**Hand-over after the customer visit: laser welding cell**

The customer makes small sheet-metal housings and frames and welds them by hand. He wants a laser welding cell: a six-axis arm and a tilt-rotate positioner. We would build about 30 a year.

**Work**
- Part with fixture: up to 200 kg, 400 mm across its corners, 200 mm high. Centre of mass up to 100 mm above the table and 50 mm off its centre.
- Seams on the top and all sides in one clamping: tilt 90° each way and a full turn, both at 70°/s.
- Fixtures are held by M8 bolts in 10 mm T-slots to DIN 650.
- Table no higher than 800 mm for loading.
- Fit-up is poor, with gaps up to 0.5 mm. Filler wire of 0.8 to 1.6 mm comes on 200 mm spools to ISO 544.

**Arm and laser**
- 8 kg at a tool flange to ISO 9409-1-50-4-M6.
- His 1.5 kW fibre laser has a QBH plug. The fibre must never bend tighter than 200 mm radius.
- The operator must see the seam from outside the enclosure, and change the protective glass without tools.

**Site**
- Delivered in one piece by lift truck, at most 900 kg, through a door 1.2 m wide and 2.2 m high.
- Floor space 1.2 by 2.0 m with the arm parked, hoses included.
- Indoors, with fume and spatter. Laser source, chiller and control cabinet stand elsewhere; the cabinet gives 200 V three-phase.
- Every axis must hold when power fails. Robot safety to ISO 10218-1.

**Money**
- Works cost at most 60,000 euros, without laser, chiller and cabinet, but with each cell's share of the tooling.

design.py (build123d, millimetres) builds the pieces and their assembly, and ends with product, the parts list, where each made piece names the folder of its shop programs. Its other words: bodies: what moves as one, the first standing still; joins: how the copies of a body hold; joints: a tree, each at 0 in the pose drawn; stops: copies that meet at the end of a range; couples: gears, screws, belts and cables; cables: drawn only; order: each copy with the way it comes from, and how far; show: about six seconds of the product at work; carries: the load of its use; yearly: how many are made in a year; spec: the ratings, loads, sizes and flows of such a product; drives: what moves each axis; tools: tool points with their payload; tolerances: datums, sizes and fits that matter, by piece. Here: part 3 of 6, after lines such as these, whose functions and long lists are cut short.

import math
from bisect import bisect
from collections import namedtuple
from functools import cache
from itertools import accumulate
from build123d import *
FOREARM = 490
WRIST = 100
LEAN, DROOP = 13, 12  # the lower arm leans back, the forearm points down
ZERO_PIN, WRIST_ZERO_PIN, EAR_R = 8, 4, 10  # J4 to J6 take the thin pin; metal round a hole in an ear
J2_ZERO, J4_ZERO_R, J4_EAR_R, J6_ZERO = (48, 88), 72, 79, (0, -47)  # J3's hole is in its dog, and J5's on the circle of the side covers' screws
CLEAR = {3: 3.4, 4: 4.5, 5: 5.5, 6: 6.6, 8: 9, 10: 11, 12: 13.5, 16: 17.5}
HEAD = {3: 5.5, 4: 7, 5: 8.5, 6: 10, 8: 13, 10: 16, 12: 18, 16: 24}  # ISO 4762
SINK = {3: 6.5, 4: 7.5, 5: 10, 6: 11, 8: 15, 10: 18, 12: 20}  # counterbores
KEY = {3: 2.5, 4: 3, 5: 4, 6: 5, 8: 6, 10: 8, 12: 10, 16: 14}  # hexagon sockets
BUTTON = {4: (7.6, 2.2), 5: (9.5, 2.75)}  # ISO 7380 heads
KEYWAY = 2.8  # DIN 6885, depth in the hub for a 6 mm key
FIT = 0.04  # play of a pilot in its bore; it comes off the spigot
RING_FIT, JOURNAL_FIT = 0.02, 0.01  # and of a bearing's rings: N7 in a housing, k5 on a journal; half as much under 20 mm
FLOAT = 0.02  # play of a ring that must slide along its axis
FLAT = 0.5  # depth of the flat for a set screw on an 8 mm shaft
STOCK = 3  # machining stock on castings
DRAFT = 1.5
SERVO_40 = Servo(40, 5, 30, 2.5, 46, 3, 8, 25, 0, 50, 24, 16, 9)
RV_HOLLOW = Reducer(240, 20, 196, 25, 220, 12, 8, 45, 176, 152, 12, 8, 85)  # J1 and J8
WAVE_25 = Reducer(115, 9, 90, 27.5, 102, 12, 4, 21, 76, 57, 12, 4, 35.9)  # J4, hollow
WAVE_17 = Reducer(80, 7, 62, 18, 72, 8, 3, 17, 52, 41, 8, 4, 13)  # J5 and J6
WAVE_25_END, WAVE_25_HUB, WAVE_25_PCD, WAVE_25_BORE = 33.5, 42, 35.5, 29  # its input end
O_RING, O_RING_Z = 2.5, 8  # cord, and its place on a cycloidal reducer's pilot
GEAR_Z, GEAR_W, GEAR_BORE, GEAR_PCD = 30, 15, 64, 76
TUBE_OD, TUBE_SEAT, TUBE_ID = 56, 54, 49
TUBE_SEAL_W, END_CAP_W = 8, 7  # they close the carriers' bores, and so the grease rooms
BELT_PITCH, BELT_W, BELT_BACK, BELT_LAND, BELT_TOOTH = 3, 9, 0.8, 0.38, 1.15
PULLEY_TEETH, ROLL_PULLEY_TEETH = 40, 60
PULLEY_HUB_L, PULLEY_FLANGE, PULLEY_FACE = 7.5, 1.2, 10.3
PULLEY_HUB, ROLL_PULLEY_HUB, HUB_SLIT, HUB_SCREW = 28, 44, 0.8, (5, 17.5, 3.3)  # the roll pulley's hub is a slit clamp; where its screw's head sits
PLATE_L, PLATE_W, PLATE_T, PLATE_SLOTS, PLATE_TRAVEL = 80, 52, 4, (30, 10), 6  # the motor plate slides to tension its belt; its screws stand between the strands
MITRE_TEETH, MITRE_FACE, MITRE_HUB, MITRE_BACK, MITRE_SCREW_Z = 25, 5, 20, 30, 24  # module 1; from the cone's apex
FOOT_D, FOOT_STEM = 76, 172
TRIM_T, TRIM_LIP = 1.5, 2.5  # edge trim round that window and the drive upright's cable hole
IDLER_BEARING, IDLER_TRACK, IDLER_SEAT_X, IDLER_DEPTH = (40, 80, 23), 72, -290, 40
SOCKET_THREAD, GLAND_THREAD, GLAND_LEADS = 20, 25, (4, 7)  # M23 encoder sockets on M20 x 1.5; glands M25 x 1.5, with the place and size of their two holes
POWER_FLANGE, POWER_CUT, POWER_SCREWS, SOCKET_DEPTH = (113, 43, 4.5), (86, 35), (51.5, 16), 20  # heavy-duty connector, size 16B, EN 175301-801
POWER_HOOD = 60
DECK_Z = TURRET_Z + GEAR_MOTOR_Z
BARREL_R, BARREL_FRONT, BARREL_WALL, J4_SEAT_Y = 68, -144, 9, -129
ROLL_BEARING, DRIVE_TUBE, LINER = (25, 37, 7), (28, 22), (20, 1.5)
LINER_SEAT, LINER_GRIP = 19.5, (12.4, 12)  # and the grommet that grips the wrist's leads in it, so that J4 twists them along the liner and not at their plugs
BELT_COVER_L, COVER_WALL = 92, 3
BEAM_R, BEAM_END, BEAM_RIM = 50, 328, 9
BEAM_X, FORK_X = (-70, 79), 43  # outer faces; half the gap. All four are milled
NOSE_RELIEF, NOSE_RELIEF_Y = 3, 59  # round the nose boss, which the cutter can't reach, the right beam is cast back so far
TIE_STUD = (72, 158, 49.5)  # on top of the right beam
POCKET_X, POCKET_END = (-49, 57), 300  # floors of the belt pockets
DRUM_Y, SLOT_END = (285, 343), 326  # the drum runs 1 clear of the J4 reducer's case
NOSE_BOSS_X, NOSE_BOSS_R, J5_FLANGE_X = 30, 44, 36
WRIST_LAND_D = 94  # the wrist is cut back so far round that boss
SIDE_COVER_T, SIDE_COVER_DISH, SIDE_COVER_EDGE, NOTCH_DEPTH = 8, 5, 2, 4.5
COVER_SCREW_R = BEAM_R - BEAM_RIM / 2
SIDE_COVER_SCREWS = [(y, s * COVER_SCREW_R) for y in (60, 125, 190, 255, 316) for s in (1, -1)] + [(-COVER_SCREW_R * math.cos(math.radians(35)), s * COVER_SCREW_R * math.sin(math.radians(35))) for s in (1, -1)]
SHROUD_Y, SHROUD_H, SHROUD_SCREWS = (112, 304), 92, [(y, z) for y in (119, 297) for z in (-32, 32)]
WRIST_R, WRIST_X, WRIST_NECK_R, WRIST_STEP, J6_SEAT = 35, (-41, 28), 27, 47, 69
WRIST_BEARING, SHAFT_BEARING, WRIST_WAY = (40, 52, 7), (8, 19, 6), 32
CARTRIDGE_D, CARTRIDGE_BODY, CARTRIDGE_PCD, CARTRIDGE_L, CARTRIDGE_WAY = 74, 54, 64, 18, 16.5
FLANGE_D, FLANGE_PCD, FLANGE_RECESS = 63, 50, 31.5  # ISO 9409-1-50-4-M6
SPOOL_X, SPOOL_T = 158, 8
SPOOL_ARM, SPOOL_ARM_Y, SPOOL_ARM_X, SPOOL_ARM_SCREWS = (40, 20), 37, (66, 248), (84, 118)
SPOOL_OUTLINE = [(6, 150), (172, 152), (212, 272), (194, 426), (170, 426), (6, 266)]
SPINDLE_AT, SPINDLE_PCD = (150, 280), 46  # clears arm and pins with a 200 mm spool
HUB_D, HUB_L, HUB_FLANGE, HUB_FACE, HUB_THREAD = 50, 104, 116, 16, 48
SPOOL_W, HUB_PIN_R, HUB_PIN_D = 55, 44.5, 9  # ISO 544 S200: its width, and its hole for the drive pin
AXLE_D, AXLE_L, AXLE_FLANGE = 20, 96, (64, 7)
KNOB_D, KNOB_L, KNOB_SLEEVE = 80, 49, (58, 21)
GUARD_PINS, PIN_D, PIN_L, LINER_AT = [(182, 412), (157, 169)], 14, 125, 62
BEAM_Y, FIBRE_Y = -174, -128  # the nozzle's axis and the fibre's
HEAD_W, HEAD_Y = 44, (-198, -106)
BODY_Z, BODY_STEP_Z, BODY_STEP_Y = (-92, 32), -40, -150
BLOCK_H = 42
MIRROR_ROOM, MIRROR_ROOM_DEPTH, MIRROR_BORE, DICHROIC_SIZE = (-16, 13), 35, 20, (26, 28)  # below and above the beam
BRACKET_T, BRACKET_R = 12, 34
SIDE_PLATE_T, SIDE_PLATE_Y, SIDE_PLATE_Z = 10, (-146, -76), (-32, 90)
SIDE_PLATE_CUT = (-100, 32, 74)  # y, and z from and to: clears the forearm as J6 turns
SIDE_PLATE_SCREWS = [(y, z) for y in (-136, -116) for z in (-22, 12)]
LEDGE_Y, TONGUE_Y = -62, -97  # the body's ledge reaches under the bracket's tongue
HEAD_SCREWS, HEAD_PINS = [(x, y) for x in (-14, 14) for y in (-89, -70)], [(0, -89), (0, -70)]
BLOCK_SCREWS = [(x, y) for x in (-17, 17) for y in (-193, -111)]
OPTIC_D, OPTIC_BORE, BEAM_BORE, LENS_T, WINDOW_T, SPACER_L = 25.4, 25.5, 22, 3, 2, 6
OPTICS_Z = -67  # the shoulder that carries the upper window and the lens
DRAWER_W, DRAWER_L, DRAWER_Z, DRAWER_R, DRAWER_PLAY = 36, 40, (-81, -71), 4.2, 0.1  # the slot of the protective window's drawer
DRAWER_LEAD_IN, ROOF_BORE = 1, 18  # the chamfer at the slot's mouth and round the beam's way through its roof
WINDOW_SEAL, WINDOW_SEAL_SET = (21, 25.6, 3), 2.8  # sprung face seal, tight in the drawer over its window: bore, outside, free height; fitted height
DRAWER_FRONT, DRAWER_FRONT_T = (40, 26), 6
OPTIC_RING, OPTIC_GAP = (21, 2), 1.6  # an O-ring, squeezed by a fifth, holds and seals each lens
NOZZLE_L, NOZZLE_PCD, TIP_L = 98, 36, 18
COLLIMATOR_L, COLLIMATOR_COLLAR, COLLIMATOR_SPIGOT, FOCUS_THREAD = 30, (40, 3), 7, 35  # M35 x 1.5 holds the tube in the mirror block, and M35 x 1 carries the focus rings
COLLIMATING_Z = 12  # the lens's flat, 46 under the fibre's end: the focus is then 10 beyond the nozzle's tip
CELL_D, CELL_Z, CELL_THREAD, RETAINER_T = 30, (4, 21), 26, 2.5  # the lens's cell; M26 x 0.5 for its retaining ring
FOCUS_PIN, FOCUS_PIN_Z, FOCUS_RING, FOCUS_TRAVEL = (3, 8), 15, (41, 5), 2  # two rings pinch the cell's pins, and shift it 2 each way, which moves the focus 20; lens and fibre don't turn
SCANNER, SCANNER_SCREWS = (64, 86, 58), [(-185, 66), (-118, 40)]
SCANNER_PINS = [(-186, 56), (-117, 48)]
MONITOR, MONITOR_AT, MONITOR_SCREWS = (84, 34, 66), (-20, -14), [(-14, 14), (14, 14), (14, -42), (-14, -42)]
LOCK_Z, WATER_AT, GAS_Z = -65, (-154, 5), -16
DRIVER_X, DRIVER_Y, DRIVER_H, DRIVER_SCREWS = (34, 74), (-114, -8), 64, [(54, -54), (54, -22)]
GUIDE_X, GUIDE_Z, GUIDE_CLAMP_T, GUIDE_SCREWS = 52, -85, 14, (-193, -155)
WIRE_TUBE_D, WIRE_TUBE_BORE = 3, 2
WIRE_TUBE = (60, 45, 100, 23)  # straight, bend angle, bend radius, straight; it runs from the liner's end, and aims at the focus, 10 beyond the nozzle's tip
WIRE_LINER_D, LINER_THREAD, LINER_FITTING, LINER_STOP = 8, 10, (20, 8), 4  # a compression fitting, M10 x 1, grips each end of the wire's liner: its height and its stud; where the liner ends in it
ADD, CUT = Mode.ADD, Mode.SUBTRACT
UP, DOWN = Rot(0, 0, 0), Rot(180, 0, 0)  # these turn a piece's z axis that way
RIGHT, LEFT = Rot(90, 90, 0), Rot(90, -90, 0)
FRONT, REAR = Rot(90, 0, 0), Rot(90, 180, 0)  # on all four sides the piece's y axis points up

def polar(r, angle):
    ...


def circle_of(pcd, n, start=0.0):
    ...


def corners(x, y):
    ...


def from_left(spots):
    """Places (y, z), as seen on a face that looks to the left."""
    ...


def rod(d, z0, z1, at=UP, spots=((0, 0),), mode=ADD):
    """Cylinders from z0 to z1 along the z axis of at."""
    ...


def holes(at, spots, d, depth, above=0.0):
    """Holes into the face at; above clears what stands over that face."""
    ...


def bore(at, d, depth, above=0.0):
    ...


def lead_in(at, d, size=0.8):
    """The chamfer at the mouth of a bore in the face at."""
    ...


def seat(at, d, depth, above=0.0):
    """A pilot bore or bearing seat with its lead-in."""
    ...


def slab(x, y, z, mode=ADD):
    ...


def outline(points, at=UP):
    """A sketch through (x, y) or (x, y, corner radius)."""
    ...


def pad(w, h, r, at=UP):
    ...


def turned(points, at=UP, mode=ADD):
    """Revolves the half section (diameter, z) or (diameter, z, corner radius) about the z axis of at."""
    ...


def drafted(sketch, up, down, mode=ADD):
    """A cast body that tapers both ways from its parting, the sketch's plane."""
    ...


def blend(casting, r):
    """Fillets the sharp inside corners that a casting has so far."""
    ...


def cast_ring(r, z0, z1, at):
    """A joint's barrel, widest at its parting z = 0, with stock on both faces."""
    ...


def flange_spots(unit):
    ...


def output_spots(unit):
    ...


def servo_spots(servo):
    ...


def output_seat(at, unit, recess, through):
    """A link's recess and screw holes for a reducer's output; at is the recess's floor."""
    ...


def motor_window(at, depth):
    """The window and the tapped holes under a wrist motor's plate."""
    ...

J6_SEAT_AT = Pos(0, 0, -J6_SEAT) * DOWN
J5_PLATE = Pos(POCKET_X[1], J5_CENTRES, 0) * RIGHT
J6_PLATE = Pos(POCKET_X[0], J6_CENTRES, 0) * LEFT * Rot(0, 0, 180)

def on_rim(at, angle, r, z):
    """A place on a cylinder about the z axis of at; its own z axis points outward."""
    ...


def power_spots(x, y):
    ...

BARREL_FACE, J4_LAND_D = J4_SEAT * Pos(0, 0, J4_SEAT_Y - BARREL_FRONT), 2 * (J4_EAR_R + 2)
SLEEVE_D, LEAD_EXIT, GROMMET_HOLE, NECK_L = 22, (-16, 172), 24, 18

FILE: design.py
def beam_outline(r, end, corner, at):
    """The forearm's side, with its nose round J5; y runs to the right."""
    with BuildSketch() as sketch:
        with BuildLine():
            FilletPolyline((0, r), (end, r), (end, -r), (0, -r), radius=corner)
            CenterArc((0, 0), r, 90, 180)
        make_face()
    face = sketch.sketch.face()
    return at * (face if face.normal_at().Z > 0 else -face)


J4_OUTPUT_Y = FOREARM + J4_SEAT_Y - WAVE_25.out_z


@cache
def forearm_outside():
    """Parted at x = 0."""
    with BuildPart() as outside:
        drafted(beam_outline(BEAM_R + 2, BEAM_END + 2, 14, RIGHT), BEAM_X[1] + STOCK, STOCK - BEAM_X[0])
        turned([(0, DRUM_Y[0] - 22), (2 * BEAM_R - 6, DRUM_Y[0] - 22), (2 * BARREL_R, DRUM_Y[0] + 22, 40), (2 * BARREL_R, DRUM_Y[1] + STOCK), (0, DRUM_Y[1] + STOCK)], REAR)
        blend(outside, 5)
        drafted(outline([(SLOT_END + STOCK, 60), (SLOT_END + STOCK, J4_EAR_R, 4), (DRUM_Y[1] + STOCK, J4_EAR_R, 2), (DRUM_Y[1] + STOCK, 60)], RIGHT), EAR_R, EAR_R)
    return outside.part

@cache
def forearm_gap():
    """Between the two beams, as it is cored: with stock on their faces and on the nose boss."""
    x, back = FORK_X - STOCK, FORK_X + NOSE_RELIEF
    with BuildPart() as gap:
        extrude(outline([(-x, -90), (back, -90), (back, NOSE_RELIEF_Y, 3), (x, NOSE_RELIEF_Y + 6), (x, SLOT_END - STOCK, 10), (-x, SLOT_END - STOCK, 10)]), 95, both=True)
        turned([(0, NOSE_BOSS_X - STOCK), (2 * NOSE_BOSS_R - 1, NOSE_BOSS_X - STOCK, 2), (2 * NOSE_BOSS_R + 1, back + 1), (0, back + 1)], RIGHT, CUT)
    return gap.part


def fork():
    """And as it is milled; its end is the land for the heads of the J4 screws."""
    r = 10.5
    return outline([(-FORK_X, -75, r), (NOSE_BOSS_X, -75, r), (NOSE_BOSS_X, NOSE_RELIEF_Y - r), (FORK_X, NOSE_RELIEF_Y - r, r), (FORK_X, SLOT_END, r), (-FORK_X, SLOT_END, r)])


J5_ZERO = (-COVER_SCREW_R, 0)
BEAM_FACES = [Pos(BEAM_X[1], 0, 0) * RIGHT, Pos(BEAM_X[0], 0, 0) * LEFT * Rot(0, 0, 180)]
POCKET_DEPTHS = [BEAM_X[1] - POCKET_X[1], POCKET_X[0] - BEAM_X[0]]


def belt_pocket(face):
    return beam_outline(BEAM_R - BEAM_RIM, POCKET_END, 8.5, face)


@cache
def make_forearm():
    floor = BEAM_FACES[1] * Pos(0, 0, -POCKET_DEPTHS[1])
    with BuildPart() as forearm:
        add(forearm_outside())
        add(forearm_gap(), mode=CUT)
        extrude(fork(), 80, both=True, mode=CUT)
        for face, depth in zip(BEAM_FACES, POCKET_DEPTHS):
            extrude(beam_outline(BEAM_R + 10, BEAM_END + 10, 10, face), 10, mode=CUT)
            extrude(belt_pocket(face), -depth, mode=CUT)
            holes(face, SIDE_COVER_SCREWS, 4, 11)
        flange = Pos(J5_FLANGE_X, 0, 0) * RIGHT
        bore(flange, WAVE_17.od + 1, 0, POCKET_X[1] - J5_FLANGE_X)
        seat(flange, WAVE_17.body, J5_FLANGE_X - NOSE_BOSS_X + 1)
        holes(flange, flange_spots(WAVE_17), 3, J5_FLANGE_X - NOSE_BOSS_X + 1)
        motor_window(J5_PLATE, POCKET_X[1] - FORK_X)
        motor_window(J6_PLATE, -POCKET_X[0] - FORK_X)
        seat(floor, CARTRIDGE_BODY, 7)
        holes(floor, circle_of(CARTRIDGE_PCD, 4, 45), 4, 7)
        holes(floor, SHROUD_SCREWS, CLEAR[3], 7)
        output = Pos(0, J4_OUTPUT_Y, 0) * REAR
        bore(Pos(0, DRUM_Y[1], 0) * REAR, J4_LAND_D, 0, 8)
        holes(Pos(0, DRUM_Y[1], 0) * REAR, [(0, J4_ZERO_R)], WRIST_ZERO_PIN, DRUM_Y[1] - SLOT_END)
        output_seat(output, WAVE_25, DRUM_Y[1] - J4_OUTPUT_Y, J4_OUTPUT_Y - SLOT_END)
        bore(output, LINER_SEAT, J4_OUTPUT_Y - SLOT_END + 1)
        holes(BEAM_FACES[1], [J5_ZERO], WRIST_ZERO_PIN, -BEAM_X[0] - FORK_X)
        bore(Pos(*TIE_STUD), SINK[5], 0, 3)
        bore(Pos(*TIE_STUD), 5, BEAM_RIM)
    return forearm.part


def side_cover_outline(at=UP):
    return beam_outline(BEAM_R, BEAM_END, 12, at)


def side_cover_dish():
    return beam_outline(BEAM_R - 13, POCKET_END, 8.5, UP)


def side_cover_notches():
    """The screws' heads sit in notches that are open to the rim."""
    return [pad(21, 9, 4.4, Pos(x, y, SIDE_COVER_T) * Rot(0, 0, math.degrees(math.atan2(y, min(x, 0)))) * Pos(6, 0)) for x, y in SIDE_COVER_SCREWS]


@cache
def make_side_cover():
    with BuildPart() as cover:
        extrude(side_cover_outline(), SIDE_COVER_T)
        chamfer(cover.faces().sort_by(Axis.Z)[-1].edges(), SIDE_COVER_EDGE)
        extrude(side_cover_dish(), SIDE_COVER_DISH, mode=CUT)
        extrude(side_cover_notches(), -NOTCH_DEPTH, mode=CUT)
        holes(Pos(0, 0, SIDE_COVER_T), SIDE_COVER_SCREWS + [J5_ZERO], CLEAR[4], SIDE_COVER_T)
    return cover.part


SHROUD_W = 2 * FORK_X - 1  # it is screwed to the left beam


@cache
def make_motor_shroud():
    """One of two halves, which go on when the motors are plugged in. A rim lies on z = 0."""
    y0, y1 = SHROUD_Y
    middle, spots = Pos((y0 + y1) / 2, 0), [p for p in SHROUD_SCREWS if p[1] > 0]
    with BuildPart() as shroud:
        extrude(pad(y1 - y0, SHROUD_H, 12, middle), SHROUD_W)
        extrude(pad(y1 - y0 - 5, SHROUD_H - 5, 9.5, middle), SHROUD_W, mode=CUT)
        for z0, z1, pilot in ((0, 24, 16), (SHROUD_W, SHROUD_W - 24, SHROUD_W - 16)):
            rod(12, z0, z1, UP, spots)
            rod(2.3, z0, pilot, UP, spots, CUT)
        bore(Pos(y1, 0, SHROUD_W / 2) * RIGHT, 24, 4)
        slab((y0, y1), (-SHROUD_H, 0.15), (0, SHROUD_W), CUT)
    return shroud.part


@cache
def make_motor_plate():
    top = Pos(0, 0, PLATE_T)
    with BuildPart() as plate:
        extrude(pad(PLATE_L, PLATE_W, 5), PLATE_T)
        bore(top, SERVO_40.pilot + 0.2, PLATE_T)
        holes(top, servo_spots(SERVO_40), 3, PLATE_T)
        with BuildSketch():
            with Locations(*corners(*PLATE_SLOTS)):
                SlotCenterToCenter(PLATE_TRAVEL, CLEAR[4])
        extrude(amount=PLATE_T, mode=CUT)
    return plate.part


J5_OUTPUT_X = J5_FLANGE_X + WAVE_17.flange - WAVE_17.out_z
WRIST_WALL_X = J5_OUTPUT_X - 7
WRIST_NIPPLE, WRIST_OUTLET = (on_rim(RIGHT, angle, WRIST_R, 0) for angle in (0, 80))  # they fill the bevel gears' room, which sealed bearings close


@cache
def wrist_casting():
    """Parted at x = 0."""
    with BuildPart() as casting:
        cast_ring(WRIST_R, *WRIST_X, RIGHT)
        turned([(0, 10), (2 * WRIST_NECK_R, 10), (2 * WRIST_NECK_R, WRIST_STEP - 3, 5), (WAVE_17.od, WRIST_STEP, 3), (WAVE_17.od, J6_SEAT + 2), (0, J6_SEAT + 2)], DOWN)
        extrude(pad(14, 28, 6, Pos(-20, 0, 7 - COVER_SCREW_R) * LEFT), STOCK - WRIST_X[0] - 20, taper=DRAFT)  # ribs for the mastering holes of J5 and J6
        drafted(outline([(-20, -20), (J6_ZERO[1] - 7, -40, 8), (J6_ZERO[1] - 7, -J6_SEAT - 2), (-20, -J6_SEAT - 2)], RIGHT), 7, 7)
    return casting.part


@cache
def make_wrist_housing():
    left, right = Pos(WRIST_X[0], 0, 0) * LEFT, Pos(WRIST_X[1], 0, 0) * RIGHT
    with BuildPart() as housing:
        add(wrist_casting())
        bore(left, 2 * COVER_SCREW_R + 20, 0, 6)
        bore(right, WRIST_LAND_D, 0, 16)
        bore(J6_SEAT_AT, 2 * WRIST_LAND_D, 0, 6)
        output_seat(Pos(J5_OUTPUT_X, 0, 0) * RIGHT, WAVE_17, WRIST_X[1] - J5_OUTPUT_X, 7)
        seat(left, WRIST_BEARING[1] - RING_FIT, WRIST_BEARING[2] + 1)
        bore(left, WRIST_BEARING[1] - 3, WRIST_WALL_X - WRIST_X[0])
        seat(J6_SEAT_AT, WAVE_17.body, WAVE_17.depth + 0.5)
        holes(J6_SEAT_AT, flange_spots(WAVE_17), 3, 9)
        bore(J6_SEAT_AT, WRIST_WAY, J6_SEAT - 12)
        for port in (WRIST_NIPPLE, WRIST_OUTLET):
            bore(port, 6, 12, 1)
        holes(left, [(0, -COVER_SCREW_R)], WRIST_ZERO_PIN, 9)
        holes(Pos(*J6_ZERO, -J6_SEAT) * DOWN, [(0, 0)], WRIST_ZERO_PIN, 24)
    return housing.part


@cache
def make_bearing_cartridge():
    """z = 0 is its flange's seat; it slides into the wrist's bearing, which the J5 reducer locates."""
    d, shoulder, od, width = WRIST_BEARING[0] - FLOAT, WRIST_X[0] + 0.5 - POCKET_X[0], SHAFT_BEARING[1] - RING_FIT / 2, SHAFT_BEARING[2]
    with BuildPart() as cartridge:
        turned([(od + 0.6, -4), (CARTRIDGE_D - 1, -4), (CARTRIDGE_D, -3.5), (CARTRIDGE_D, 0), (CARTRIDGE_BODY - FIT, 0), (CARTRIDGE_BODY - FIT, 5.5), (CARTRIDGE_BODY - 1, 6), (d + 3, 6), (d + 3, shoulder),
                (d, shoulder), (d, CARTRIDGE_L - 0.8), (d - 1.6, CARTRIDGE_L), (od + 0.6, CARTRIDGE_L), (od, CARTRIDGE_L - 0.3), (od, CARTRIDGE_L - width), (CARTRIDGE_WAY, CARTRIDGE_L - width),
                (CARTRIDGE_WAY, width - 4), (od, width - 4), (od, -3.7)])
        holes(UP, circle_of(CARTRIDGE_PCD, 4, 45), CLEAR[4], 4)
    return cartridge.part


CROSS_SHAFT = (-25, 33)  # its ends, from the cartridge's seat


def shaft_flat(z0, z1, at=UP):
    """The flat for a set screw, on the +y side of an 8 mm shaft."""
    return pad(10, abs(z1 - z0), 3.2, at * Pos(0, 4 - FLAT, (z0 + z1) / 2) * REAR)


def cross_flats():
    return [shaft_flat(*ends, Rot(0, 0, 180)) for ends in ((-15, -5), (20, 30))]


@cache
def make_cross_shaft():
    d, width, (z0, z1) = SHAFT_BEARING[0] + JOURNAL_FIT / 2, SHAFT_BEARING[2], CROSS_SHAFT
    with BuildPart() as shaft:
        turned([(0, z0), (d - 1, z0), (d, z0 + 0.5), (d, width - 4), (d + 2.5, width - 4), (d + 2.5, CARTRIDGE_L - width), (d, CARTRIDGE_L - width), (d, z1 - 0.5), (d - 1, z1), (0, z1)])
        for flat in cross_flats():
            extrude(flat, 2, mode=CUT)
    return shaft.part


FLANGE_T = WRIST - J6_SEAT - WAVE_17.out_z


@cache
def make_tool_flange():
    face = Pos(0, 0, FLANGE_T)
    with BuildPart() as flange:
        turned([(0, 0), (WAVE_17.out_d, 0), (WAVE_17.out_d, -1.5), (WAVE_17.out_d + 1, -2), (FLANGE_D - 1, -2), (FLANGE_D, -1.5), (FLANGE_D, FLANGE_T - 0.5), (FLANGE_D - 1, FLANGE_T),
                (FLANGE_RECESS + 0.6, FLANGE_T), (FLANGE_RECESS, FLANGE_T - 0.3), (FLANGE_RECESS, FLANGE_T - 6), (0, FLANGE_T - 6)])
        holes(face, output_spots(WAVE_17), CLEAR[4], FLANGE_T)
        holes(face, output_spots(WAVE_17), SINK[4], 4.5)
        holes(face, circle_of(FLANGE_PCD, 4, 45), 6, 11)
        holes(face, [(FLANGE_PCD / 2, 0)], 6, 8)
    return flange.part


# ================================================================ wire spool holder
@cache
def make_spool_arm():
    with BuildPart() as bar:
        slab(SPOOL_ARM_X, (-SPOOL_ARM[0] / 2, SPOOL_ARM[0] / 2), (0, SPOOL_ARM[1]))
        holes(Pos(0, 0, SPOOL_ARM[1]), [(x, 0) for x in SPOOL_ARM_SCREWS], CLEAR[8], SPOOL_ARM[1])
    return bar.part


@cache
def make_spool_plate():
    top = Pos(0, 0, SPOOL_T)
    with BuildPart() as plate:
        extrude(outline([(*p, 8) for p in SPOOL_OUTLINE]), SPOOL_T)
        with Locations((SPOOL_ARM_Y, DECK_Z + SPOOL_ARM[1] / 2)):
            Box(SPOOL_ARM[0] + 0.2, SPOOL_ARM[1] + 0.2, 3 * SPOOL_T, mode=CUT)
        holes(top * Pos(*SPINDLE_AT), circle_of(SPINDLE_PCD, 3), CLEAR[6], SPOOL_T)
        holes(top, GUARD_PINS, CLEAR[6], SPOOL_T)
    return plate.part


def guard_pin(cross_hole):
    with BuildPart() as pin:
        turned([(0, 0), (PIN_D - 1, 0), (PIN_D, 0.5), (PIN_D, PIN_L - 1.5), (PIN_D - 3, PIN_L), (0, PIN_L)])
        bore(DOWN, 6, 16)
        if cross_hole:
            bore(Pos(0, PIN_D / 2, LINER_AT) * REAR, 6, PIN_D)
    return pin.part


@cache
def make_guard_pin():
    return guard_pin(False)


@cache
def make_liner_pin():
    return guard_pin(True)


# ================================================================ laser head
BLOCK_TOP = BODY_Z[1] + BLOCK_H
FOLD_Z = BODY_Z[1] + BLOCK_H / 2
HEAD_RIGHT, HEAD_LEFT = Pos(HEAD_W / 2, 0, 0) * RIGHT, Pos(-HEAD_W / 2, 0, 0) * LEFT
HEAD_FRONT = Pos(0, HEAD_Y[0], 0) * FRONT
NOZZLE_AT = Pos(0, BEAM_Y, BODY_Z[0]) * DOWN
NOZZLE_SPIGOT = 3
SLEEVE_Z = OPTICS_Z + WINDOW_T + SPACER_L + LENS_T
LENS_SLEEVE_L = BODY_Z[1] - OPTIC_GAP - SLEEVE_Z
DRAWER_H = DRAWER_Z[1] - DRAWER_Z[0]
DRAWER_MOUTH = HEAD_FRONT * Pos(0, sum(DRAWER_Z) / 2)


def bracket_outline():
    x, y, r = DRIVER_X[1], SIDE_PLATE_Y[1] + 6, BRACKET_R
    return outline([(-r, r, 20), (-r, -r, 10), (-HEAD_W / 2, -56, 10), (-HEAD_W / 2, TONGUE_Y, 2), (HEAD_W / 2, TONGUE_Y, 2), (HEAD_W / 2, y, 5.5), (x, y, 4), (x, -6, 8), (r, r, 20)])


@cache
def make_head_bracket():
    with BuildPart() as bracket:
        extrude(bracket_outline(), -BRACKET_T)
        turned([(0, 0), (FLANGE_RECESS - FIT, 0), (FLANGE_RECESS - FIT, 2.5), (FLANGE_RECESS - 1, 3), (0, 3)])
        holes(UP, circle_of(FLANGE_PCD, 4, 45), CLEAR[6], BRACKET_T)
        holes(UP, [(FLANGE_PCD / 2, 0), *HEAD_PINS], 6, BRACKET_T)
        holes(UP, DRIVER_SCREWS + HEAD_SCREWS, CLEAR[5], BRACKET_T)
        holes(UP, [J6_ZERO], WRIST_ZERO_PIN, BRACKET_T)
    return bracket.part


@cache
def make_head_side_plate():
    top = Pos(0, 0, SIDE_PLATE_T)
    (y0, y1), (z0, z1) = SIDE_PLATE_Y, SIDE_PLATE_Z
    with BuildPart() as plate:
        extrude(outline([(y0, z0, 3), (y1, z0, 3), (y1, SIDE_PLATE_CUT[1], 8), (SIDE_PLATE_CUT[0], SIDE_PLATE_CUT[2], 8), (SIDE_PLATE_CUT[0], z1, 3), (y0, z1, 3)]), SIDE_PLATE_T)
        holes(top, SIDE_PLATE_SCREWS, CLEAR[5], SIDE_PLATE_T)
        holes(top, SIDE_PLATE_SCREWS, SINK[5], 5.5)
    return plate.part


def head_body_outline(at):
    (y0, y1), (z0, z1) = HEAD_Y, BODY_Z
    return outline([(y0, z0), (BODY_STEP_Y, z0), (BODY_STEP_Y, BODY_STEP_Z, 9), (LEDGE_Y, BODY_STEP_Z, 3), (LEDGE_Y, -BRACKET_T), (y1, -BRACKET_T, 8.5), (y1, z1), (y0, z1)], at)


def drawer_slot(wider=0.0):
    return pad(DRAWER_W + 2 * wider, DRAWER_H + 2 * wider, DRAWER_R + wider, DRAWER_MOUTH)


@cache
def make_head_body():
    top = Pos(0, 0, BODY_Z[1])
    with BuildPart() as body:
        extrude(head_body_outline(HEAD_RIGHT), -HEAD_W)
        bore(top * Pos(0, BEAM_Y), ROOF_BORE, BODY_Z[1] - BODY_Z[0])
        bore(NOZZLE_AT, BEAM_BORE, DRAWER_Z[1] - BODY_Z[0])
        lead_in(Pos(0, BEAM_Y, DRAWER_Z[1]) * DOWN, ROOF_BORE, DRAWER_LEAD_IN)
        seat(top * Pos(0, BEAM_Y), OPTIC_BORE, BODY_Z[1] - OPTICS_Z)
        seat(NOZZLE_AT, OPTIC_BORE, NOZZLE_SPIGOT + 0.5)
        extrude(drawer_slot(), -DRAWER_L, mode=CUT)
        extrude(-drawer_slot(DRAWER_LEAD_IN), DRAWER_LEAD_IN, taper=45, mode=CUT)
        holes(NOZZLE_AT, circle_of(NOZZLE_PCD, 4, 45), 3, 9)
        holes(top, BLOCK_SCREWS, 3, 10)
        holes(HEAD_RIGHT, SIDE_PLATE_SCREWS, 5, 15)
        holes(Pos(0, 0, -BRACKET_T), HEAD_SCREWS, 5, 12)
        holes(Pos(0, 0, -BRACKET_T), HEAD_PINS, 6, 9)
        holes(HEAD_RIGHT, [(y, GUIDE_Z) for y in GUIDE_SCREWS], 4, 9)
        holes(HEAD_RIGHT, [WATER_AT], 4.2, HEAD_W)  # cooling water passes from side to side
        holes(HEAD_RIGHT, [WATER_AT], 5, 8)
        holes(HEAD_LEFT, [(-WATER_AT[0], WATER_AT[1])], 5, 8)
        holes(HEAD_FRONT, MONITOR_SCREWS, 3, 9)
        holes(HEAD_FRONT, [(0, LOCK_Z)], 5, 9)
    return body.part


def drawer_tongue():
    """It lies on the slot's floor."""
    return pad(DRAWER_W - DRAWER_PLAY, DRAWER_H - DRAWER_PLAY, DRAWER_R, DRAWER_MOUTH * Pos(0, -DRAWER_PLAY / 2))


def drawer_front():
    return pad(*DRAWER_FRONT, 4, HEAD_FRONT * Pos(0, DRAWER_Z[1]))


@cache
def make_window_drawer():
    """It pulls out to the front with the protective window and its seal in it; the upper window stays, and keeps fume off the lens."""
    top = Pos(0, BEAM_Y, DRAWER_Z[1] - DRAWER_PLAY)
    with BuildPart() as drawer:
        extrude(drawer_tongue(), 0.5 - DRAWER_L)
        chamfer(drawer.faces().sort_by(Axis.Y)[-1].edges(), 0.8)
        extrude(drawer_front(), DRAWER_FRONT_T)
        seat(top, OPTIC_BORE, WINDOW_T + WINDOW_SEAL_SET - DRAWER_PLAY)
        bore(top, BEAM_BORE, DRAWER_H)
        holes(HEAD_FRONT, [(0, LOCK_Z)], CLEAR[5], 0, DRAWER_FRONT_T)
    return drawer.part


DICHROIC_Y = BEAM_Y - WINDOW_T * math.sqrt(2)  # the slanted wall that carries it


def mirror_room():
    low, high = MIRROR_ROOM
    return outline([(-y - z, FOLD_Z + z, 4.2) for y, z in ((DICHROIC_Y, low), (FIBRE_Y + 6, low), (FIBRE_Y + 6, high), (DICHROIC_Y, high))], HEAD_LEFT)


@cache
def make_mirror_block():
    top = Pos(0, 0, BLOCK_TOP)
    with BuildPart() as block:
        slab((-HEAD_W / 2, HEAD_W / 2), HEAD_Y, (BODY_Z[1], BLOCK_TOP))
        extrude(mirror_room(), -MIRROR_ROOM_DEPTH, mode=CUT)
        holes(top, [(0, BEAM_Y)], 25, 6)  # M25 x 0.75 for the camera's lens
        holes(top, [(0, BEAM_Y)], 12, BLOCK_H)
        holes(top, [(0, FIBRE_Y)], FOCUS_THREAD, COLLIMATOR_SPIGOT + 4)
        holes(top, [(0, FIBRE_Y)], FOCUS_THREAD + 0.2, 2.5)  # for the run-out of the tube's thread
        holes(top, [(0, FIBRE_Y)], MIRROR_BORE, 12)
        bore(Pos(0, BEAM_Y, BODY_Z[1]) * DOWN, MIRROR_BORE, 8)
        holes(top, BLOCK_SCREWS, CLEAR[3], BLOCK_H)
        holes(top, BLOCK_SCREWS, SINK[3], 4)
        holes(HEAD_LEFT, from_left(SCANNER_SCREWS), 4, 8)
        holes(HEAD_LEFT, from_left(SCANNER_PINS), 4, 7)
    return block.part


FOCUS_PINS = [Pos(0, 0, FOCUS_PIN_Z) * turn for turn in (FRONT, REAR)]


def focus_slots():
    with BuildSketch() as slot:
        SlotOverall(FOCUS_PIN[0] + 2 * FOCUS_TRAVEL + 0.1, FOCUS_PIN[0] + 0.1, rotation=90)
    return [at * Pos(0, 0, FOCUS_THREAD / 2) * slot.face() for at in FOCUS_PINS]


@cache
def make_collimator_tube():
    """Its collar stands on z = 0. M20 x 1 for the fibre socket."""
    (collar, high), d, low, room = COLLIMATOR_COLLAR, FOCUS_THREAD, -COLLIMATOR_SPIGOT, CELL_Z[1] + FOCUS_TRAVEL + 0.5
    with BuildPart() as tube:
        turned([(CELL_D + 0.6, low), (d - 1.4, low), (d, low + 0.7), (d, 0), (collar, 0), (collar, high), (d, high), (d, COLLIMATOR_L - 0.7), (d - 1.4, COLLIMATOR_L), (20, COLLIMATOR_L), (20, room), (CELL_D, room), (CELL_D, low + 0.3)])
        for slot in focus_slots():
            extrude(slot, -4, mode=CUT)
    return tube.part


RETAINER_Z = COLLIMATING_Z - LENS_T - OPTIC_GAP - RETAINER_T


@cache
def make_lens_cell():
    d, (z0, z1), thread_end = CELL_D - FIT, CELL_Z, RETAINER_Z + RETAINER_T + 0.5
    with BuildPart() as cell:
        turned([(CELL_THREAD, z0), (d - 0.6, z0), (d, z0 + 0.3), (d, z1 - 0.3), (d - 0.6, z1), (BEAM_BORE, z1), (BEAM_BORE, COLLIMATING_Z), (OPTIC_BORE, COLLIMATING_Z), (OPTIC_BORE, thread_end), (CELL_THREAD, thread_end)])
        for at in FOCUS_PINS:
            bore(at, FOCUS_PIN[0], 0, CELL_D)
    return cell.part


@cache
def make_focus_ring():
    """Knurled outside."""
    d, t = FOCUS_RING
    with BuildPart() as ring:
        turned([(FOCUS_THREAD, 0), (d - 0.8, 0), (d, 0.4), (d, t - 0.4), (d - 0.8, t), (FOCUS_THREAD, t)])
    return ring.part


def optic_sleeve(length):
    with BuildPart() as ring:
        turned([(BEAM_BORE, 0), (OPTIC_D - 0.6, 0), (OPTIC_D, 0.3), (OPTIC_D, length - 0.3), (OPTIC_D - 0.6, length), (BEAM_BORE, length)])
    return ring.part


@cache
def make_lens_spacer():
    return optic_sleeve(SPACER_L)


@cache
def make_lens_sleeve():
    """The mirror block presses it down on the focusing lens, through an O-ring."""
    return optic_sleeve(LENS_SLEEVE_L)


GAS_PORT = Pos(0, -13, -GAS_Z) * FRONT


@cache
def make_nozzle_tube():
    """z points along the beam."""
    with BuildPart() as tube:
        turned([(16, -NOZZLE_SPIGOT), (OPTIC_D - 0.6, -NOZZLE_SPIGOT), (OPTIC_D, 0.3 - NOZZLE_SPIGOT), (OPTIC_D, 0), (HEAD_W - 1, 0), (HEAD_W - 1, 5), (26, 5), (26, 52), (23, 53), (23, 62), (20, 63), (18, NOZZLE_L - 4), (15, NOZZLE_L),
                (10, NOZZLE_L), (10, NOZZLE_L - 14), (9, NOZZLE_L - 14), (9, 47.3), (16, 46)])  # M10 x 1 for the tip
        holes(Pos(0, 0, 5), circle_of(NOZZLE_PCD, 4, 45), CLEAR[3], 5)
        bore(GAS_PORT, 5, 8)
    return tube.part


GUIDE_CLAMP_X = GUIDE_X + 11


@cache
def make_guide_clamp():
    face = Pos(GUIDE_CLAMP_X, 0, 0) * RIGHT
    with BuildPart() as clamp:
        extrude(outline([(HEAD_W / 2, HEAD_Y[0] - 1), (GUIDE_CLAMP_X, HEAD_Y[0] - 1, 2), (GUIDE_CLAMP_X, -132, 2), (HEAD_W / 2, -132)]), GUIDE_CLAMP_T / 2, both=True)
        holes(Pos(0, 0, GUIDE_CLAMP_T), [(GUIDE_X, BEAM_Y)], 8, 2 * GUIDE_CLAMP_T)
        holes(face, [(y, 0) for y in GUIDE_SCREWS], CLEAR[4], GUIDE_CLAMP_X)
        holes(face, [(y, 0) for y in GUIDE_SCREWS], SINK[4], 7)
        holes(face, [(BEAM_Y, 0)], 4, 11)
    return clamp.part


GUIDE_L, GUIDE_SOCKET = (22, 44), 11  # above and below its shoulder; the depth of its thread


@cache
def make_wire_guide():
    (up, down), way = GUIDE_L, WIRE_TUBE_D + 0.1
    with BuildPart() as guide:
        turned([(way, -down), (6, -down), (8 - FIT, 3 - down), (8 - FIT, 0), (16, 0), (16, up - 1), (14, up), (LINER_THREAD, up), (LINER_THREAD, up - GUIDE_SOCKET), (way, up - GUIDE_SOCKET)])
    return guide.part


@cache
def make_wire_tube():
    first, angle, radius, last = WIRE_TUBE
    with BuildPart() as tube:
        with BuildLine(Plane.XZ) as path:
            down = Line((0, 0), (0, -first))
            bend = CenterArc((-radius, -first), radius, 0, -angle)
            Line(bend @ 1, bend @ 1 + (bend % 1) * last)
        with BuildSketch():
            Circle(WIRE_TUBE_D / 2)
            Circle(WIRE_TUBE_BORE / 2, mode=CUT)
        sweep(path=path.wire())
    return tube.part


# ================================================================ bought parts, drawn to their outer sizes
def hexagon(across, z0, z1, at=UP, mode=ADD):
    extrude(outline(circle_of(across / math.cos(math.pi / 6), 6), at * Pos(0, 0, z0)), z1 - z0, mode=mode)


@cache
def make_cap_screw(d, length):
    tip = min(0.6, 0.12 * d)
    with BuildPart() as screw:
        turned([(0, -length), (d - 2 * tip, -length), (d, tip - length), (d, 0), (HEAD[d], 0), (HEAD[d], 0.9 * d), (HEAD[d] - 0.18 * d, d), (0, d)])
        hexagon(KEY[d], 0.45 * d, d, mode=CUT)
    return screw.part


@cache
def make_button_screw(d, length):
    head, high = BUTTON[d]
    with BuildPart() as screw:
        turned([(0, -length), (d - 1.2, -length), (d, 0.6 - length), (d, 0), (head, 0), (head, 0.15 * high), (0.9 * head, 0.4 * high), (0.45 * head, high), (0, high)])
        hexagon(0.6 * d, 0.4 * high, high, mode=CUT)
    return screw.part


@cache
def make_set_screw(d, length):
    with BuildPart() as screw:
        turned([(0, -length), (0.76 * d, -length), (d, 0.12 * d - length), (d, 0), (0, 0)])
        hexagon(d / 2, -0.4 * length, 0, mode=CUT)
    return screw.part


@cache
def make_tapping_screw(d, length):
    with BuildPart() as screw:
        turned([(0, -length), (0.6, -length), (d, 2.3 - length), (d, 0), (5.5, 0), (5.5, 1.4), (3.6, 2.4), (0, 2.4)])
    return screw.part


@cache
def make_ring(bore_d, od, width):
    with BuildPart() as ring:
        turned([(bore_d, 0), (od, 0), (od, width), (bore_d, width)])
    return ring.part


@cache
def make_inner_ring(size):
    bore_d, od, width = size
    land = bore_d + 0.32 * (od - bore_d)
    with BuildPart() as ring:
        turned([(bore_d, 0.3), (bore_d + 0.6, 0), (land, 0), (land, width), (bore_d + 0.6, width), (bore_d, width - 0.3)])
    return ring.part


@cache
def make_outer_ring(size):
    """With the balls and shields."""
    bore_d, od, width = size
    inside, land = bore_d + 0.32 * (od - bore_d) + 0.1, od - 0.3 * (od - bore_d)
    with BuildPart() as ring:
        turned([(inside, 0.3), (land, 0.3), (land, 0), (od - 0.6, 0), (od, 0.3), (od, width - 0.3), (od - 0.6, width), (land, width), (land, width - 0.3), (inside, width - 0.3)])
    return ring.part


@cache
def make_aligning_ring(outer):
    """The outer ring's track is a sphere; the inner one is drawn with its two rows of balls."""
    bore_d, od, width = IDLER_BEARING
    with BuildPart() as ring:
        turned([(bore_d, 1), (bore_d + 2, 0), (od - 2, 0), (od, 1), (od, width - 1), (od - 2, width), (bore_d + 2, width), (bore_d, width - 1)])
        with Locations((0, 0, width / 2)):
            Sphere(IDLER_TRACK / 2 + (0.05 if outer else 0), mode=Mode.SUBTRACT if outer else Mode.INTERSECT)
    return ring.part


@cache
def make_nut(d, across, high):
    with BuildPart() as nut:
        hexagon(across, 0, high)
        turned([(d, 0), (across, 0), (1.2 * across, 0.06 * across), (1.2 * across, high - 0.06 * across), (across, high), (d, high)], mode=Mode.INTERSECT)
    return nut.part


@cache
def make_levelling_foot():
    with BuildPart() as foot:
        turned([(0, 0), (FOOT_D, 0), (FOOT_D, 9, 3), (30, 28), (16, 30), (16, FOOT_STEM - 1), (14, FOOT_STEM), (0, FOOT_STEM)])
        hexagon(22, 32, 44)
    return foot.part


@cache
def make_eye_bolt():
    with BuildPart() as bolt:
        turned([(0, -27), (13.6, -27), (16, -25.8), (16, 0), (35, 0), (35, 5.4), (8, 12), (0, 12)])
        with Locations(Pos(0, 0, 31) * FRONT):
            Torus(25.5, 6)
    return bolt.part


@cache
def make_t_nut():
    with BuildPart() as nut:
        slab((-7.5, 7.5), (-7.5, 7.5), (-6, 0))
        slab((-7.5, 7.5), (-4.85, 4.85), (0, 6))
        rod(8, -6, 6, mode=CUT)
    return nut.part


def servo_outline(servo, at):
    """The frame's section: a square whose corners clear the screws."""
    half, cut = servo.side / 2, (servo.pcd - HEAD[servo.screw] - 2) / math.sqrt(2) - servo.side / 2
    return outline([(sx * a, sy * b) for sx, sy in ((1, 1), (-1, 1), (-1, -1), (1, -1)) for a, b in ((half, cut), (cut, half))[::sx * sy]], at)


@cache
def make_servo_stator(servo):
    """Flange, frame and winding; the flange's face is z = 0."""
    with BuildPart() as stator:
        extrude(pad(servo.side, servo.side, 0.06 * servo.side), -servo.flange)
        extrude(servo_outline(servo, UP), -servo.stator)
        turned([(0, 0), (servo.pilot - FIT, 0), (servo.pilot - FIT, servo.pilot_h - 0.5), (servo.pilot - 1, servo.pilot_h), (0, servo.pilot_h)])
        holes(UP, servo_spots(servo), CLEAR[servo.screw], servo.flange)
        for turn in range(4):  # cooling grooves
            at = Rot(0, 0, 90 * turn) * Pos(0, 0, -1.8 * servo.flange)
            rod(0.05 * servo.side, 0, 2.6 * servo.flange - servo.stator, at, [(servo.side / 2, k * 0.11 * servo.side) for k in (-1, 0, 1)], CUT)
        rod(0.52 * servo.side + 1, -servo.stator + 4, -servo.flange, mode=CUT)
        rod(servo.shaft + 0.1, -servo.stator, servo.pilot_h, mode=CUT)
    return stator.part


@cache
def make_servo_rotor(servo):
    """Shaft, magnets, brake disc and code disc."""
    d, rear = servo.shaft, -servo.stator - servo.brake
    with BuildPart() as rotor:
        turned([(0, rear - 8), (0.4 * servo.side, rear - 8), (0.4 * servo.side, rear - 6), (d, rear - 6), (d, rear + servo.brake - 8), (0.6 * servo.side, rear + servo.brake - 8), (0.6 * servo.side, rear + servo.brake - 3),
                (d, rear + servo.brake - 3), (d, 6 - servo.stator), (0.52 * servo.side, 6 - servo.stator), (0.52 * servo.side, -servo.flange - 2), (d, -servo.flange - 2), (d, servo.shaft_l - 0.5), (d - 1, servo.shaft_l), (0, servo.shaft_l)])
        if servo.key:
            slab((0, d / 2 + 2.5), (-servo.key / 2, servo.key / 2), (servo.shaft_l - 26, servo.shaft_l - 2))
            bore(Pos(0, 0, servo.shaft_l), 6, 16)
        else:
            extrude(shaft_flat(4, servo.shaft_l + 4), 2, mode=CUT)
    return rotor.part


def servo_plug(servo, kind):
    """Where the power lead (0) or the encoder lead (1) ends, on the +y side."""
    return (0, servo.side / 2 + 0.9 * servo.plug, -servo.stator - servo.brake / 2) if kind == 0 else (0, 0.4 * servo.side + 0.9 * servo.plug, -servo.stator - servo.brake - servo.encoder / 2)


@cache
def make_servo_brake(servo):
    """Magnet body, armature and the power socket with its plug."""
    _, y, z = servo_plug(servo, 0)
    with BuildPart() as brake:
        extrude(servo_outline(servo, Pos(0, 0, -servo.stator)), -servo.brake)
        chamfer(brake.faces().sort_by(Axis.Z)[-1].edges(), 0.6)
        rod(0.6 * servo.side + 1, -servo.stator - 8.3, -servo.stator, mode=CUT)
        rod(servo.shaft + 0.4, -servo.stator - servo.brake, -servo.stator, mode=CUT)
        slab((-0.6 * servo.plug, 0.6 * servo.plug), (servo.side / 2 - 1, servo.side / 2 + 0.15 * servo.plug), (z - 0.6 * servo.plug, z + 0.6 * servo.plug))
        rod(servo.plug, servo.side / 2, y, Pos(0, 0, z) * REAR)
    return brake.part

@cache
def make_servo_encoder(servo):
    """Cap, reader and the signal socket with its plug."""
    rear, d, (_, y, z) = -servo.stator - servo.brake, 0.8 * servo.side, servo_plug(servo, 1)
    with BuildPart() as encoder:
        turned([(0.4 * servo.side + 1, rear), (d, rear), (d, rear - servo.encoder, 0.06 * d), (0, rear - servo.encoder), (0, rear - 9), (0.4 * servo.side + 1, rear - 9)])
        rod(0.75 * servo.plug, d / 2 - 3, y, Pos(0, 0, z) * REAR)
    return encoder.part


def case_top(unit):
    return unit.out_z - 9


def main_bearings(unit):
    return ((2 - unit.depth, 11 - unit.depth), (case_top(unit) - 16.5, case_top(unit) - 7.5))


@cache
def make_cycloid_case(unit):
    """The pin ring with its flange."""
    top, (low, high), body, d = case_top(unit), main_bearings(unit), unit.body - FIT, unit.out_d
    with BuildPart() as case:
        turned([(d + 6, -unit.depth), (body - 1.6, -unit.depth), (body, 0.8 - unit.depth), (body, -O_RING_Z - 1.7), (body - 4, -O_RING_Z - 1.7), (body - 4, 1.7 - O_RING_Z), (body, 1.7 - O_RING_Z), (body, 0),
                (unit.od - 1, 0), (unit.od, 0.5), (unit.od, unit.flange - 0.5), (unit.od - 1, unit.flange), (body, unit.flange), (body, top), (d + 8, top), (d + 8, top - 6), (d + 6, top - 6),
                (d + 6, high[0]), (d - 11, high[0]), (d - 11, low[1]), (d + 6, low[1])])
        holes(Pos(0, 0, unit.flange), flange_spots(unit), CLEAR[unit.screw], unit.flange)
        if unit is RV_HOLLOW:  # its end plate carries the input
            turned([(unit.bore - 0.9, -unit.depth), (d + 8, -unit.depth), (d + 8, 1.7 - unit.depth), (104, 1.7 - unit.depth), (104, 5 - unit.depth), (unit.bore - 0.9, 5 - unit.depth)])
    return case.part


@cache
def make_cycloid_bearings(unit):
    """The angular contact pair that carries the joint."""
    with BuildPart() as pair:
        for z0, z1 in main_bearings(unit):
            turned([(unit.out_d - 11.9, z0), (unit.out_d + 6, z0), (unit.out_d + 6, z1), (unit.out_d - 11.9, z1)])
    return pair.part


@cache
def make_cycloid_seals(unit):
    """Lip seal at the carrier, O-ring on the pilot."""
    top, d = case_top(unit), unit.out_d
    with BuildPart() as seals:
        turned([(d, top - 5), (d + 2.4, top - 2), (d + 5, top - 2), (d + 5, top - 6), (d + 8, top - 6), (d + 8, top), (d + 1, top), (d, top - 1.5)])
        with Locations((0, 0, -O_RING_Z)):
            Torus(unit.body / 2 - 2 + O_RING / 2, O_RING / 2)
    return seals.part


def output_depth(unit):
    return 2 * unit.out_screw


@cache
def make_cycloid_carrier(unit):
    """The output, with its cranks and discs undrawn."""
    d, head = unit.out_d - FIT, case_top(unit) - 7
    with BuildPart() as carrier:
        turned([(unit.bore, 2 - unit.depth), (d - 12, 2 - unit.depth), (d - 12, head), (d, head), (d, unit.out_z - 0.8), (d - 1.6, unit.out_z), (unit.bore, unit.out_z)])
        holes(Pos(0, 0, unit.out_z), output_spots(unit), unit.out_screw, output_depth(unit))
        if unit is RV_HOLLOW:
            rod(105, -unit.depth, 9 - unit.depth, mode=CUT)
    return carrier.part


@cache
def make_input_gear(unit, servo, length):
    """Keyed on the motor's shaft, whose end is z = 0; a draw bolt holds it."""
    d = unit.bore - 1
    with BuildPart() as gear:
        turned([(servo.shaft + 1, -28), (d, -28), (d, length - 12), (d - 8, length - 12), (d - 8, length), (CLEAR[6], length), (CLEAR[6], 0), (servo.shaft, 0), (servo.shaft, -27.5)])
        slab((0, servo.shaft / 2 + KEYWAY), (-servo.key / 2, servo.key / 2), (-28, 0), CUT)
    return gear.part


@cache
def make_hollow_input():
    bore_d, top, d, low = TUBE_OD + 2, RV_HOLLOW.out_z - TUBE_SEAL_W - 2, RV_HOLLOW.bore - 1, -RV_HOLLOW.depth
    with BuildPart() as sleeve:
        turned([(bore_d, -GEAR_Z - 4), (GEAR_BORE - 1, -GEAR_Z - 4), (GEAR_BORE - FIT, -GEAR_Z - 3.5), (GEAR_BORE - FIT, -GEAR_Z), (96, -GEAR_Z), (96, low - 0.1),
                (d, low - 0.1), (d, low + 5.1), (96, low + 5.1), (96, low + 8), (d, low + 8), (d, top), (bore_d, top)])
        holes(Pos(0, 0, -GEAR_Z) * DOWN, circle_of(GEAR_PCD, 6), 5, 8)
    return sleeve.part


@cache
def make_wave_case(unit):
    body, top = unit.body - FIT, unit.out_z - 4
    with BuildPart() as case:
        turned([(unit.bore, -unit.depth), (body - 1.6, -unit.depth), (body, 0.8 - unit.depth), (body, 0), (unit.od, 0), (unit.od, unit.flange), (body, unit.flange), (body, top - 0.8), (body - 1.6, top),
                (unit.out_d + 0.9, top), (unit.out_d + 0.9, 2), (unit.bore, 2)])
        holes(Pos(0, 0, unit.flange), flange_spots(unit), CLEAR[unit.screw], unit.flange)
    return case.part


@cache
def make_wave_output(unit):
    d = unit.out_d - FIT
    with BuildPart() as output:
        turned([(unit.bore, 2.3), (d, 2.3), (d, unit.out_z - 0.5), (d - 1, unit.out_z), (unit.bore, unit.out_z)])
        holes(Pos(0, 0, unit.out_z), output_spots(unit), unit.out_screw, output_depth(unit))
    return output.part


@cache
def make_wave_hollow_shaft():
    d, hub, neck = WAVE_25.bore - 0.9, WAVE_25_HUB - FIT, -WAVE_25.depth - 0.4
    with BuildPart() as shaft:
        turned([(WAVE_25_BORE, -WAVE_25_END), (hub, -WAVE_25_END), (hub, neck), (d, neck), (d, WAVE_25.out_z - 1), (WAVE_25_BORE, WAVE_25.out_z - 1)])
        holes(Pos(0, 0, -WAVE_25_END) * DOWN, circle_of(WAVE_25_PCD, 6), 3, 5.5)
    return shaft.part


@cache
def make_wave_shaft(shoulder, end):
    """A size 17 unit's input shaft, 8 across from its shoulder to its end."""
    with BuildPart() as shaft:
        turned([(0, -end), (7, -end), (8, 0.5 - end), (8, -shoulder), (WAVE_17.bore - 0.9, -shoulder), (WAVE_17.bore - 0.9, WAVE_17.out_z - 3), (0, WAVE_17.out_z - 3)])
        extrude(shaft_flat(-end - 4, -shoulder - 0.5), 2, mode=CUT)
    return shaft.part


def pitch_radius(teeth):
    return teeth * BELT_PITCH / (2 * math.pi)


PULLEY_L = PULLEY_HUB_L + 2 * PULLEY_FLANGE + PULLEY_FACE


SET_SCREWS = (UP, Rot(0, 0, -90))  # two in each hub; the first bears on the shaft's flat


def pulley_blank(teeth, bore_d, hub):
    r, low = pitch_radius(teeth) - BELT_LAND, PULLEY_HUB_L + PULLEY_FLANGE
    groove = [(r, -1.15), (r - 0.9, -0.9), (r - 1.28, -0.4), (r - 1.28, 0.4), (r - 0.9, 0.9), (r, 1.15)]
    with BuildPart() as pulley:
        extrude(outline([polar(radius, math.degrees(along / r) + 360 * k / teeth) for k in range(teeth) for radius, along in groove], Pos(0, 0, low)), PULLEY_FACE)
        rod(hub, 0, low)
        rod(bore_d, 0, PULLEY_L, mode=CUT)
    return pulley.part


@cache
def make_pulley(flanged):
    """The motor's pulley guides the belt. The driven one has no flange, so that the belt slides on from the side."""
    rim = 2 * (pitch_radius(PULLEY_TEETH) - BELT_LAND) + 4.5
    with BuildPart() as pulley:
        add(pulley_blank(PULLEY_TEETH, 8, PULLEY_HUB))
        for z in (PULLEY_HUB_L, PULLEY_L - PULLEY_FLANGE) if flanged else ():
            turned([(8, z), (rim, z), (rim, z + PULLEY_FLANGE), (8, z + PULLEY_FLANGE)])
        for turn in SET_SCREWS:
            bore(turn * Pos(0, PULLEY_HUB / 2, PULLEY_HUB_L / 2) * REAR, 4, PULLEY_HUB / 2 - 2)
    return pulley.part


HUB_SCREW_AT = Pos(*HUB_SCREW) * RIGHT


@cache
def make_roll_pulley():
    """Its hub grips the thin drive tube all round."""
    r, (x, y, _) = ROLL_PULLEY_HUB / 2 + 1, HUB_SCREW
    with BuildPart() as pulley:
        add(pulley_blank(ROLL_PULLEY_TEETH, ROLL_BEARING[0], ROLL_PULLEY_HUB))
        slab((-HUB_SLIT / 2, HUB_SLIT / 2), (0, r), (0, PULLEY_HUB_L), CUT)
        slab((-r, r), (0, r), (PULLEY_HUB_L - HUB_SLIT, PULLEY_HUB_L), CUT)
        slab((x, r), (y - 3.2, r), (0, PULLEY_HUB_L), CUT)
        bore(HUB_SCREW_AT, CLEAR[3], x)
        bore(HUB_SCREW_AT, 3, x + r)
    return pulley.part


@cache
def make_belt(teeth, driven_teeth, centres):
    """The motor's pulley is at the origin and the driven one on -x; z = 0 is the belt's middle."""
    r1, r2 = pitch_radius(driven_teeth), pitch_radius(PULLEY_TEETH)
    a = math.asin((r1 - r2) / centres)
    run, wrap = centres * math.cos(a), r2 * (math.pi - 2 * a)

    def point(s, h):
        if s < run:
            return (r1 + h) * math.sin(a) + s * math.cos(a) - centres, (r1 + h) * math.cos(a) - s * math.sin(a)
        if s < run + wrap:
            return polar(r2 + h, math.degrees(math.pi / 2 - a - (s - run) / r2))
        if s < 2 * run + wrap:
            return (r2 + h) * math.sin(a) - (s - run - wrap) * math.cos(a), -(r2 + h) * math.cos(a) - (s - run - wrap) * math.sin(a)
        x, y = polar(r1 + h, math.degrees(a - math.pi / 2 - (s - 2 * run - wrap) / r1))
        return x - centres, y

    tooth = [(-1, 0), (-0.45, BELT_TOOTH), (0.45, BELT_TOOTH), (1, 0)]
    inside = [point(((k * BELT_PITCH + run + wrap / 2 + u) % (teeth * BELT_PITCH)), -BELT_LAND - depth) for k in range(teeth) for u, depth in tooth]
    back = [point(s, BELT_BACK) for s in (0, run, run + wrap / 2, run + wrap, 2 * run + wrap)]
    with BuildPart() as belt:
        with BuildSketch():
            with BuildLine():
                Line(back[0], back[1])
                ThreePointArc(*back[1:4])
                Line(back[3], back[4])
                ThreePointArc(back[4], (-centres - r1 - BELT_BACK, 0), back[0])
            make_face()
            add(outline(inside), mode=CUT)
        extrude(amount=BELT_W / 2, both=True)
    return belt.part


MITRE_SCREW = Rot(0, 0, 90 - DROOP)  # from +y round to its set screw


@cache
def make_mitre_gear():
    """The cone's apex is the origin; the first tooth is on +x."""
    r, lean = MITRE_TEETH / 2, math.sqrt(0.5)
    small = 1 - MITRE_FACE * lean / r
    flank = [(-1.6, 0.98), (-0.6, 0.86), (0, 0.7), (0.5, 0.5), (0.95, 0.27)]  # height over the pitch cone, half thickness
    points = [Vector(r + h * lean, s * t, r - h * lean) for s in (1, -1) for h, t in flank[::s]]
    tooth = Solid.make_loft([Wire.make_polygon([p * f for p in points]) for f in (1, small)], ruled=True)
    root = (r - 1.25 * lean, r + 1.25 * lean)
    with BuildPart() as gear:
        turned([(8, root[1] * small + 1), (2 * root[0] * small - 2, root[1] * small + 1), (2 * root[0] * small, root[1] * small), (2 * root[0], root[1]), (MITRE_HUB, root[1] + root[0] - MITRE_HUB / 2), (MITRE_HUB, MITRE_BACK), (8, MITRE_BACK)])
        with PolarLocations(0, MITRE_TEETH):
            add(tooth)
        for turn in SET_SCREWS:
            bore(MITRE_SCREW * turn * Pos(0, MITRE_HUB / 2, MITRE_SCREW_Z) * REAR, 4, MITRE_HUB / 2 - 2)
    return gear.part


@cache
def make_socket():
    """Its flange lies on z = 0; the contacts' tails point down."""
    with BuildPart() as socket:
        turned([(0, -SOCKET_DEPTH), (SOCKET_THREAD, -SOCKET_DEPTH), (SOCKET_THREAD, 0), (28, 0), (28, 4), (23, 4), (23, 22), (19, 22), (19, 10), (0, 10)])
        slab((8, 9.7), (-1, 1), (10, 21))  # key
    return socket.part


@cache
def make_power_socket():
    """Bulkhead housing with its insert; the flange lies on z = 0."""
    (length, width, flange), (cut_l, cut_w) = POWER_FLANGE, POWER_CUT
    with BuildPart() as socket:
        extrude(pad(length, width, 4), flange)
        extrude(pad(cut_l + 7, width, 5), 29)
        extrude(pad(cut_l - 2, cut_w - 1, 2), -SOCKET_DEPTH)
        extrude(pad(cut_l - 2, cut_w, 2, Pos(0, 0, 29)), -14, mode=CUT)
        rod(7, -width / 2 - 4, width / 2 + 4, FRONT, [(x, 10) for x in (-22, 22)])  # pivots of the locking levers
        holes(Pos(0, 0, flange), power_spots(0, 0), CLEAR[4], flange)
    return socket.part


@cache
def make_power_plug():
    """The hood of the cabinet's cable, with its insert; the socket's levers lock it."""
    (cut_l, cut_w), rim = POWER_CUT, Pos(0, 0, 29)
    with BuildPart() as plug:
        extrude(pad(cut_l + 7, POWER_FLANGE[1], 5, rim), POWER_HOOD)
        fillet(plug.faces().sort_by(Axis.Z)[-1].edges(), 4)
        extrude(pad(cut_l - 2.4, cut_w - 0.4, 2, rim), -13)
    return plug.part


@cache
def make_spool_spindle():
    """The axle of the brake hub. The screw in its end sets the spring that presses the hub on its friction washer."""
    d, t = AXLE_FLANGE
    with BuildPart() as axle:
        turned([(0, 0), (d, 0), (d, t), (AXLE_D, t), (AXLE_D, AXLE_L), (AXLE_D + 10, AXLE_L), (AXLE_D + 10, AXLE_L + 2), (0, AXLE_L + 2)])
        hexagon(13, AXLE_L + 2, AXLE_L + 7)
        holes(Pos(0, 0, t), circle_of(SPINDLE_PCD, 3), 6, t)
    return axle.part


HUB_THREAD_Z = HUB_FACE + SPOOL_W - 4  # the hand nut reaches the narrowest spool


@cache
def make_spool_hub():
    d, t = AXLE_FLANGE
    with BuildPart() as hub:
        turned([(AXLE_D + 0.2, t), (d - 30, t), (d - 30, t + 1), (HUB_FLANGE, t + 1), (HUB_FLANGE, HUB_FACE, 2), (HUB_D, HUB_FACE), (HUB_D, HUB_THREAD_Z), (HUB_THREAD, HUB_THREAD_Z), (HUB_THREAD, HUB_L - 1.5),
                (HUB_THREAD - 3, HUB_L), (AXLE_D + 14, HUB_L), (AXLE_D + 14, AXLE_L), (AXLE_D + 0.2, AXLE_L)])
        rod(HUB_PIN_D, HUB_FACE, HUB_FACE + 15, UP, [(0, -HUB_PIN_R)])
    return hub.part


@cache
def make_spool_knob():
    """The hand nut that clamps the spool on the hub."""
    (d, sleeve), deep = KNOB_SLEEVE, KNOB_L - 8
    with BuildPart() as knob:
        turned([(HUB_THREAD, 0), (d, 0), (d, sleeve), (KNOB_D, sleeve + 10, 4), (KNOB_D, KNOB_L - 6, 6), (HUB_D, KNOB_L), (0, KNOB_L), (0, deep), (HUB_THREAD, deep)])
        rod(16, sleeve, KNOB_L, UP, circle_of(KNOB_D + 10, 8), CUT)
    return knob.part


@cache
def make_grommet():
    with BuildPart() as grommet:
        turned([(18, -COVER_WALL - 2), (GROMMET_HOLE + 4, -COVER_WALL - 2), (GROMMET_HOLE + 4, -COVER_WALL), (GROMMET_HOLE, -COVER_WALL), (GROMMET_HOLE, 0), (GROMMET_HOLE + 4, 0), (GROMMET_HOLE + 4, 2), (18, 2)])
    return grommet.part


@cache
def make_edge_trim(wall, w, h=None, r=None):
    """A soft U section, pushed over the edge of a round hole or of a window in a plate that lies on z = 0."""
    opening = lambda wider, z: pad(w + 2 * wider, h + 2 * wider, r + wider, Pos(0, 0, z)) if h else Pos(0, 0, z) * Face(Wire.make_circle(w / 2 + wider))
    with BuildPart() as trim:
        extrude(opening(0, 0), wall)
        extrude([opening(TRIM_LIP, z) for z in (-TRIM_T, wall)], TRIM_T)
        extrude(opening(-TRIM_T, -TRIM_T), wall + 2 * TRIM_T, mode=CUT)
    return trim.part
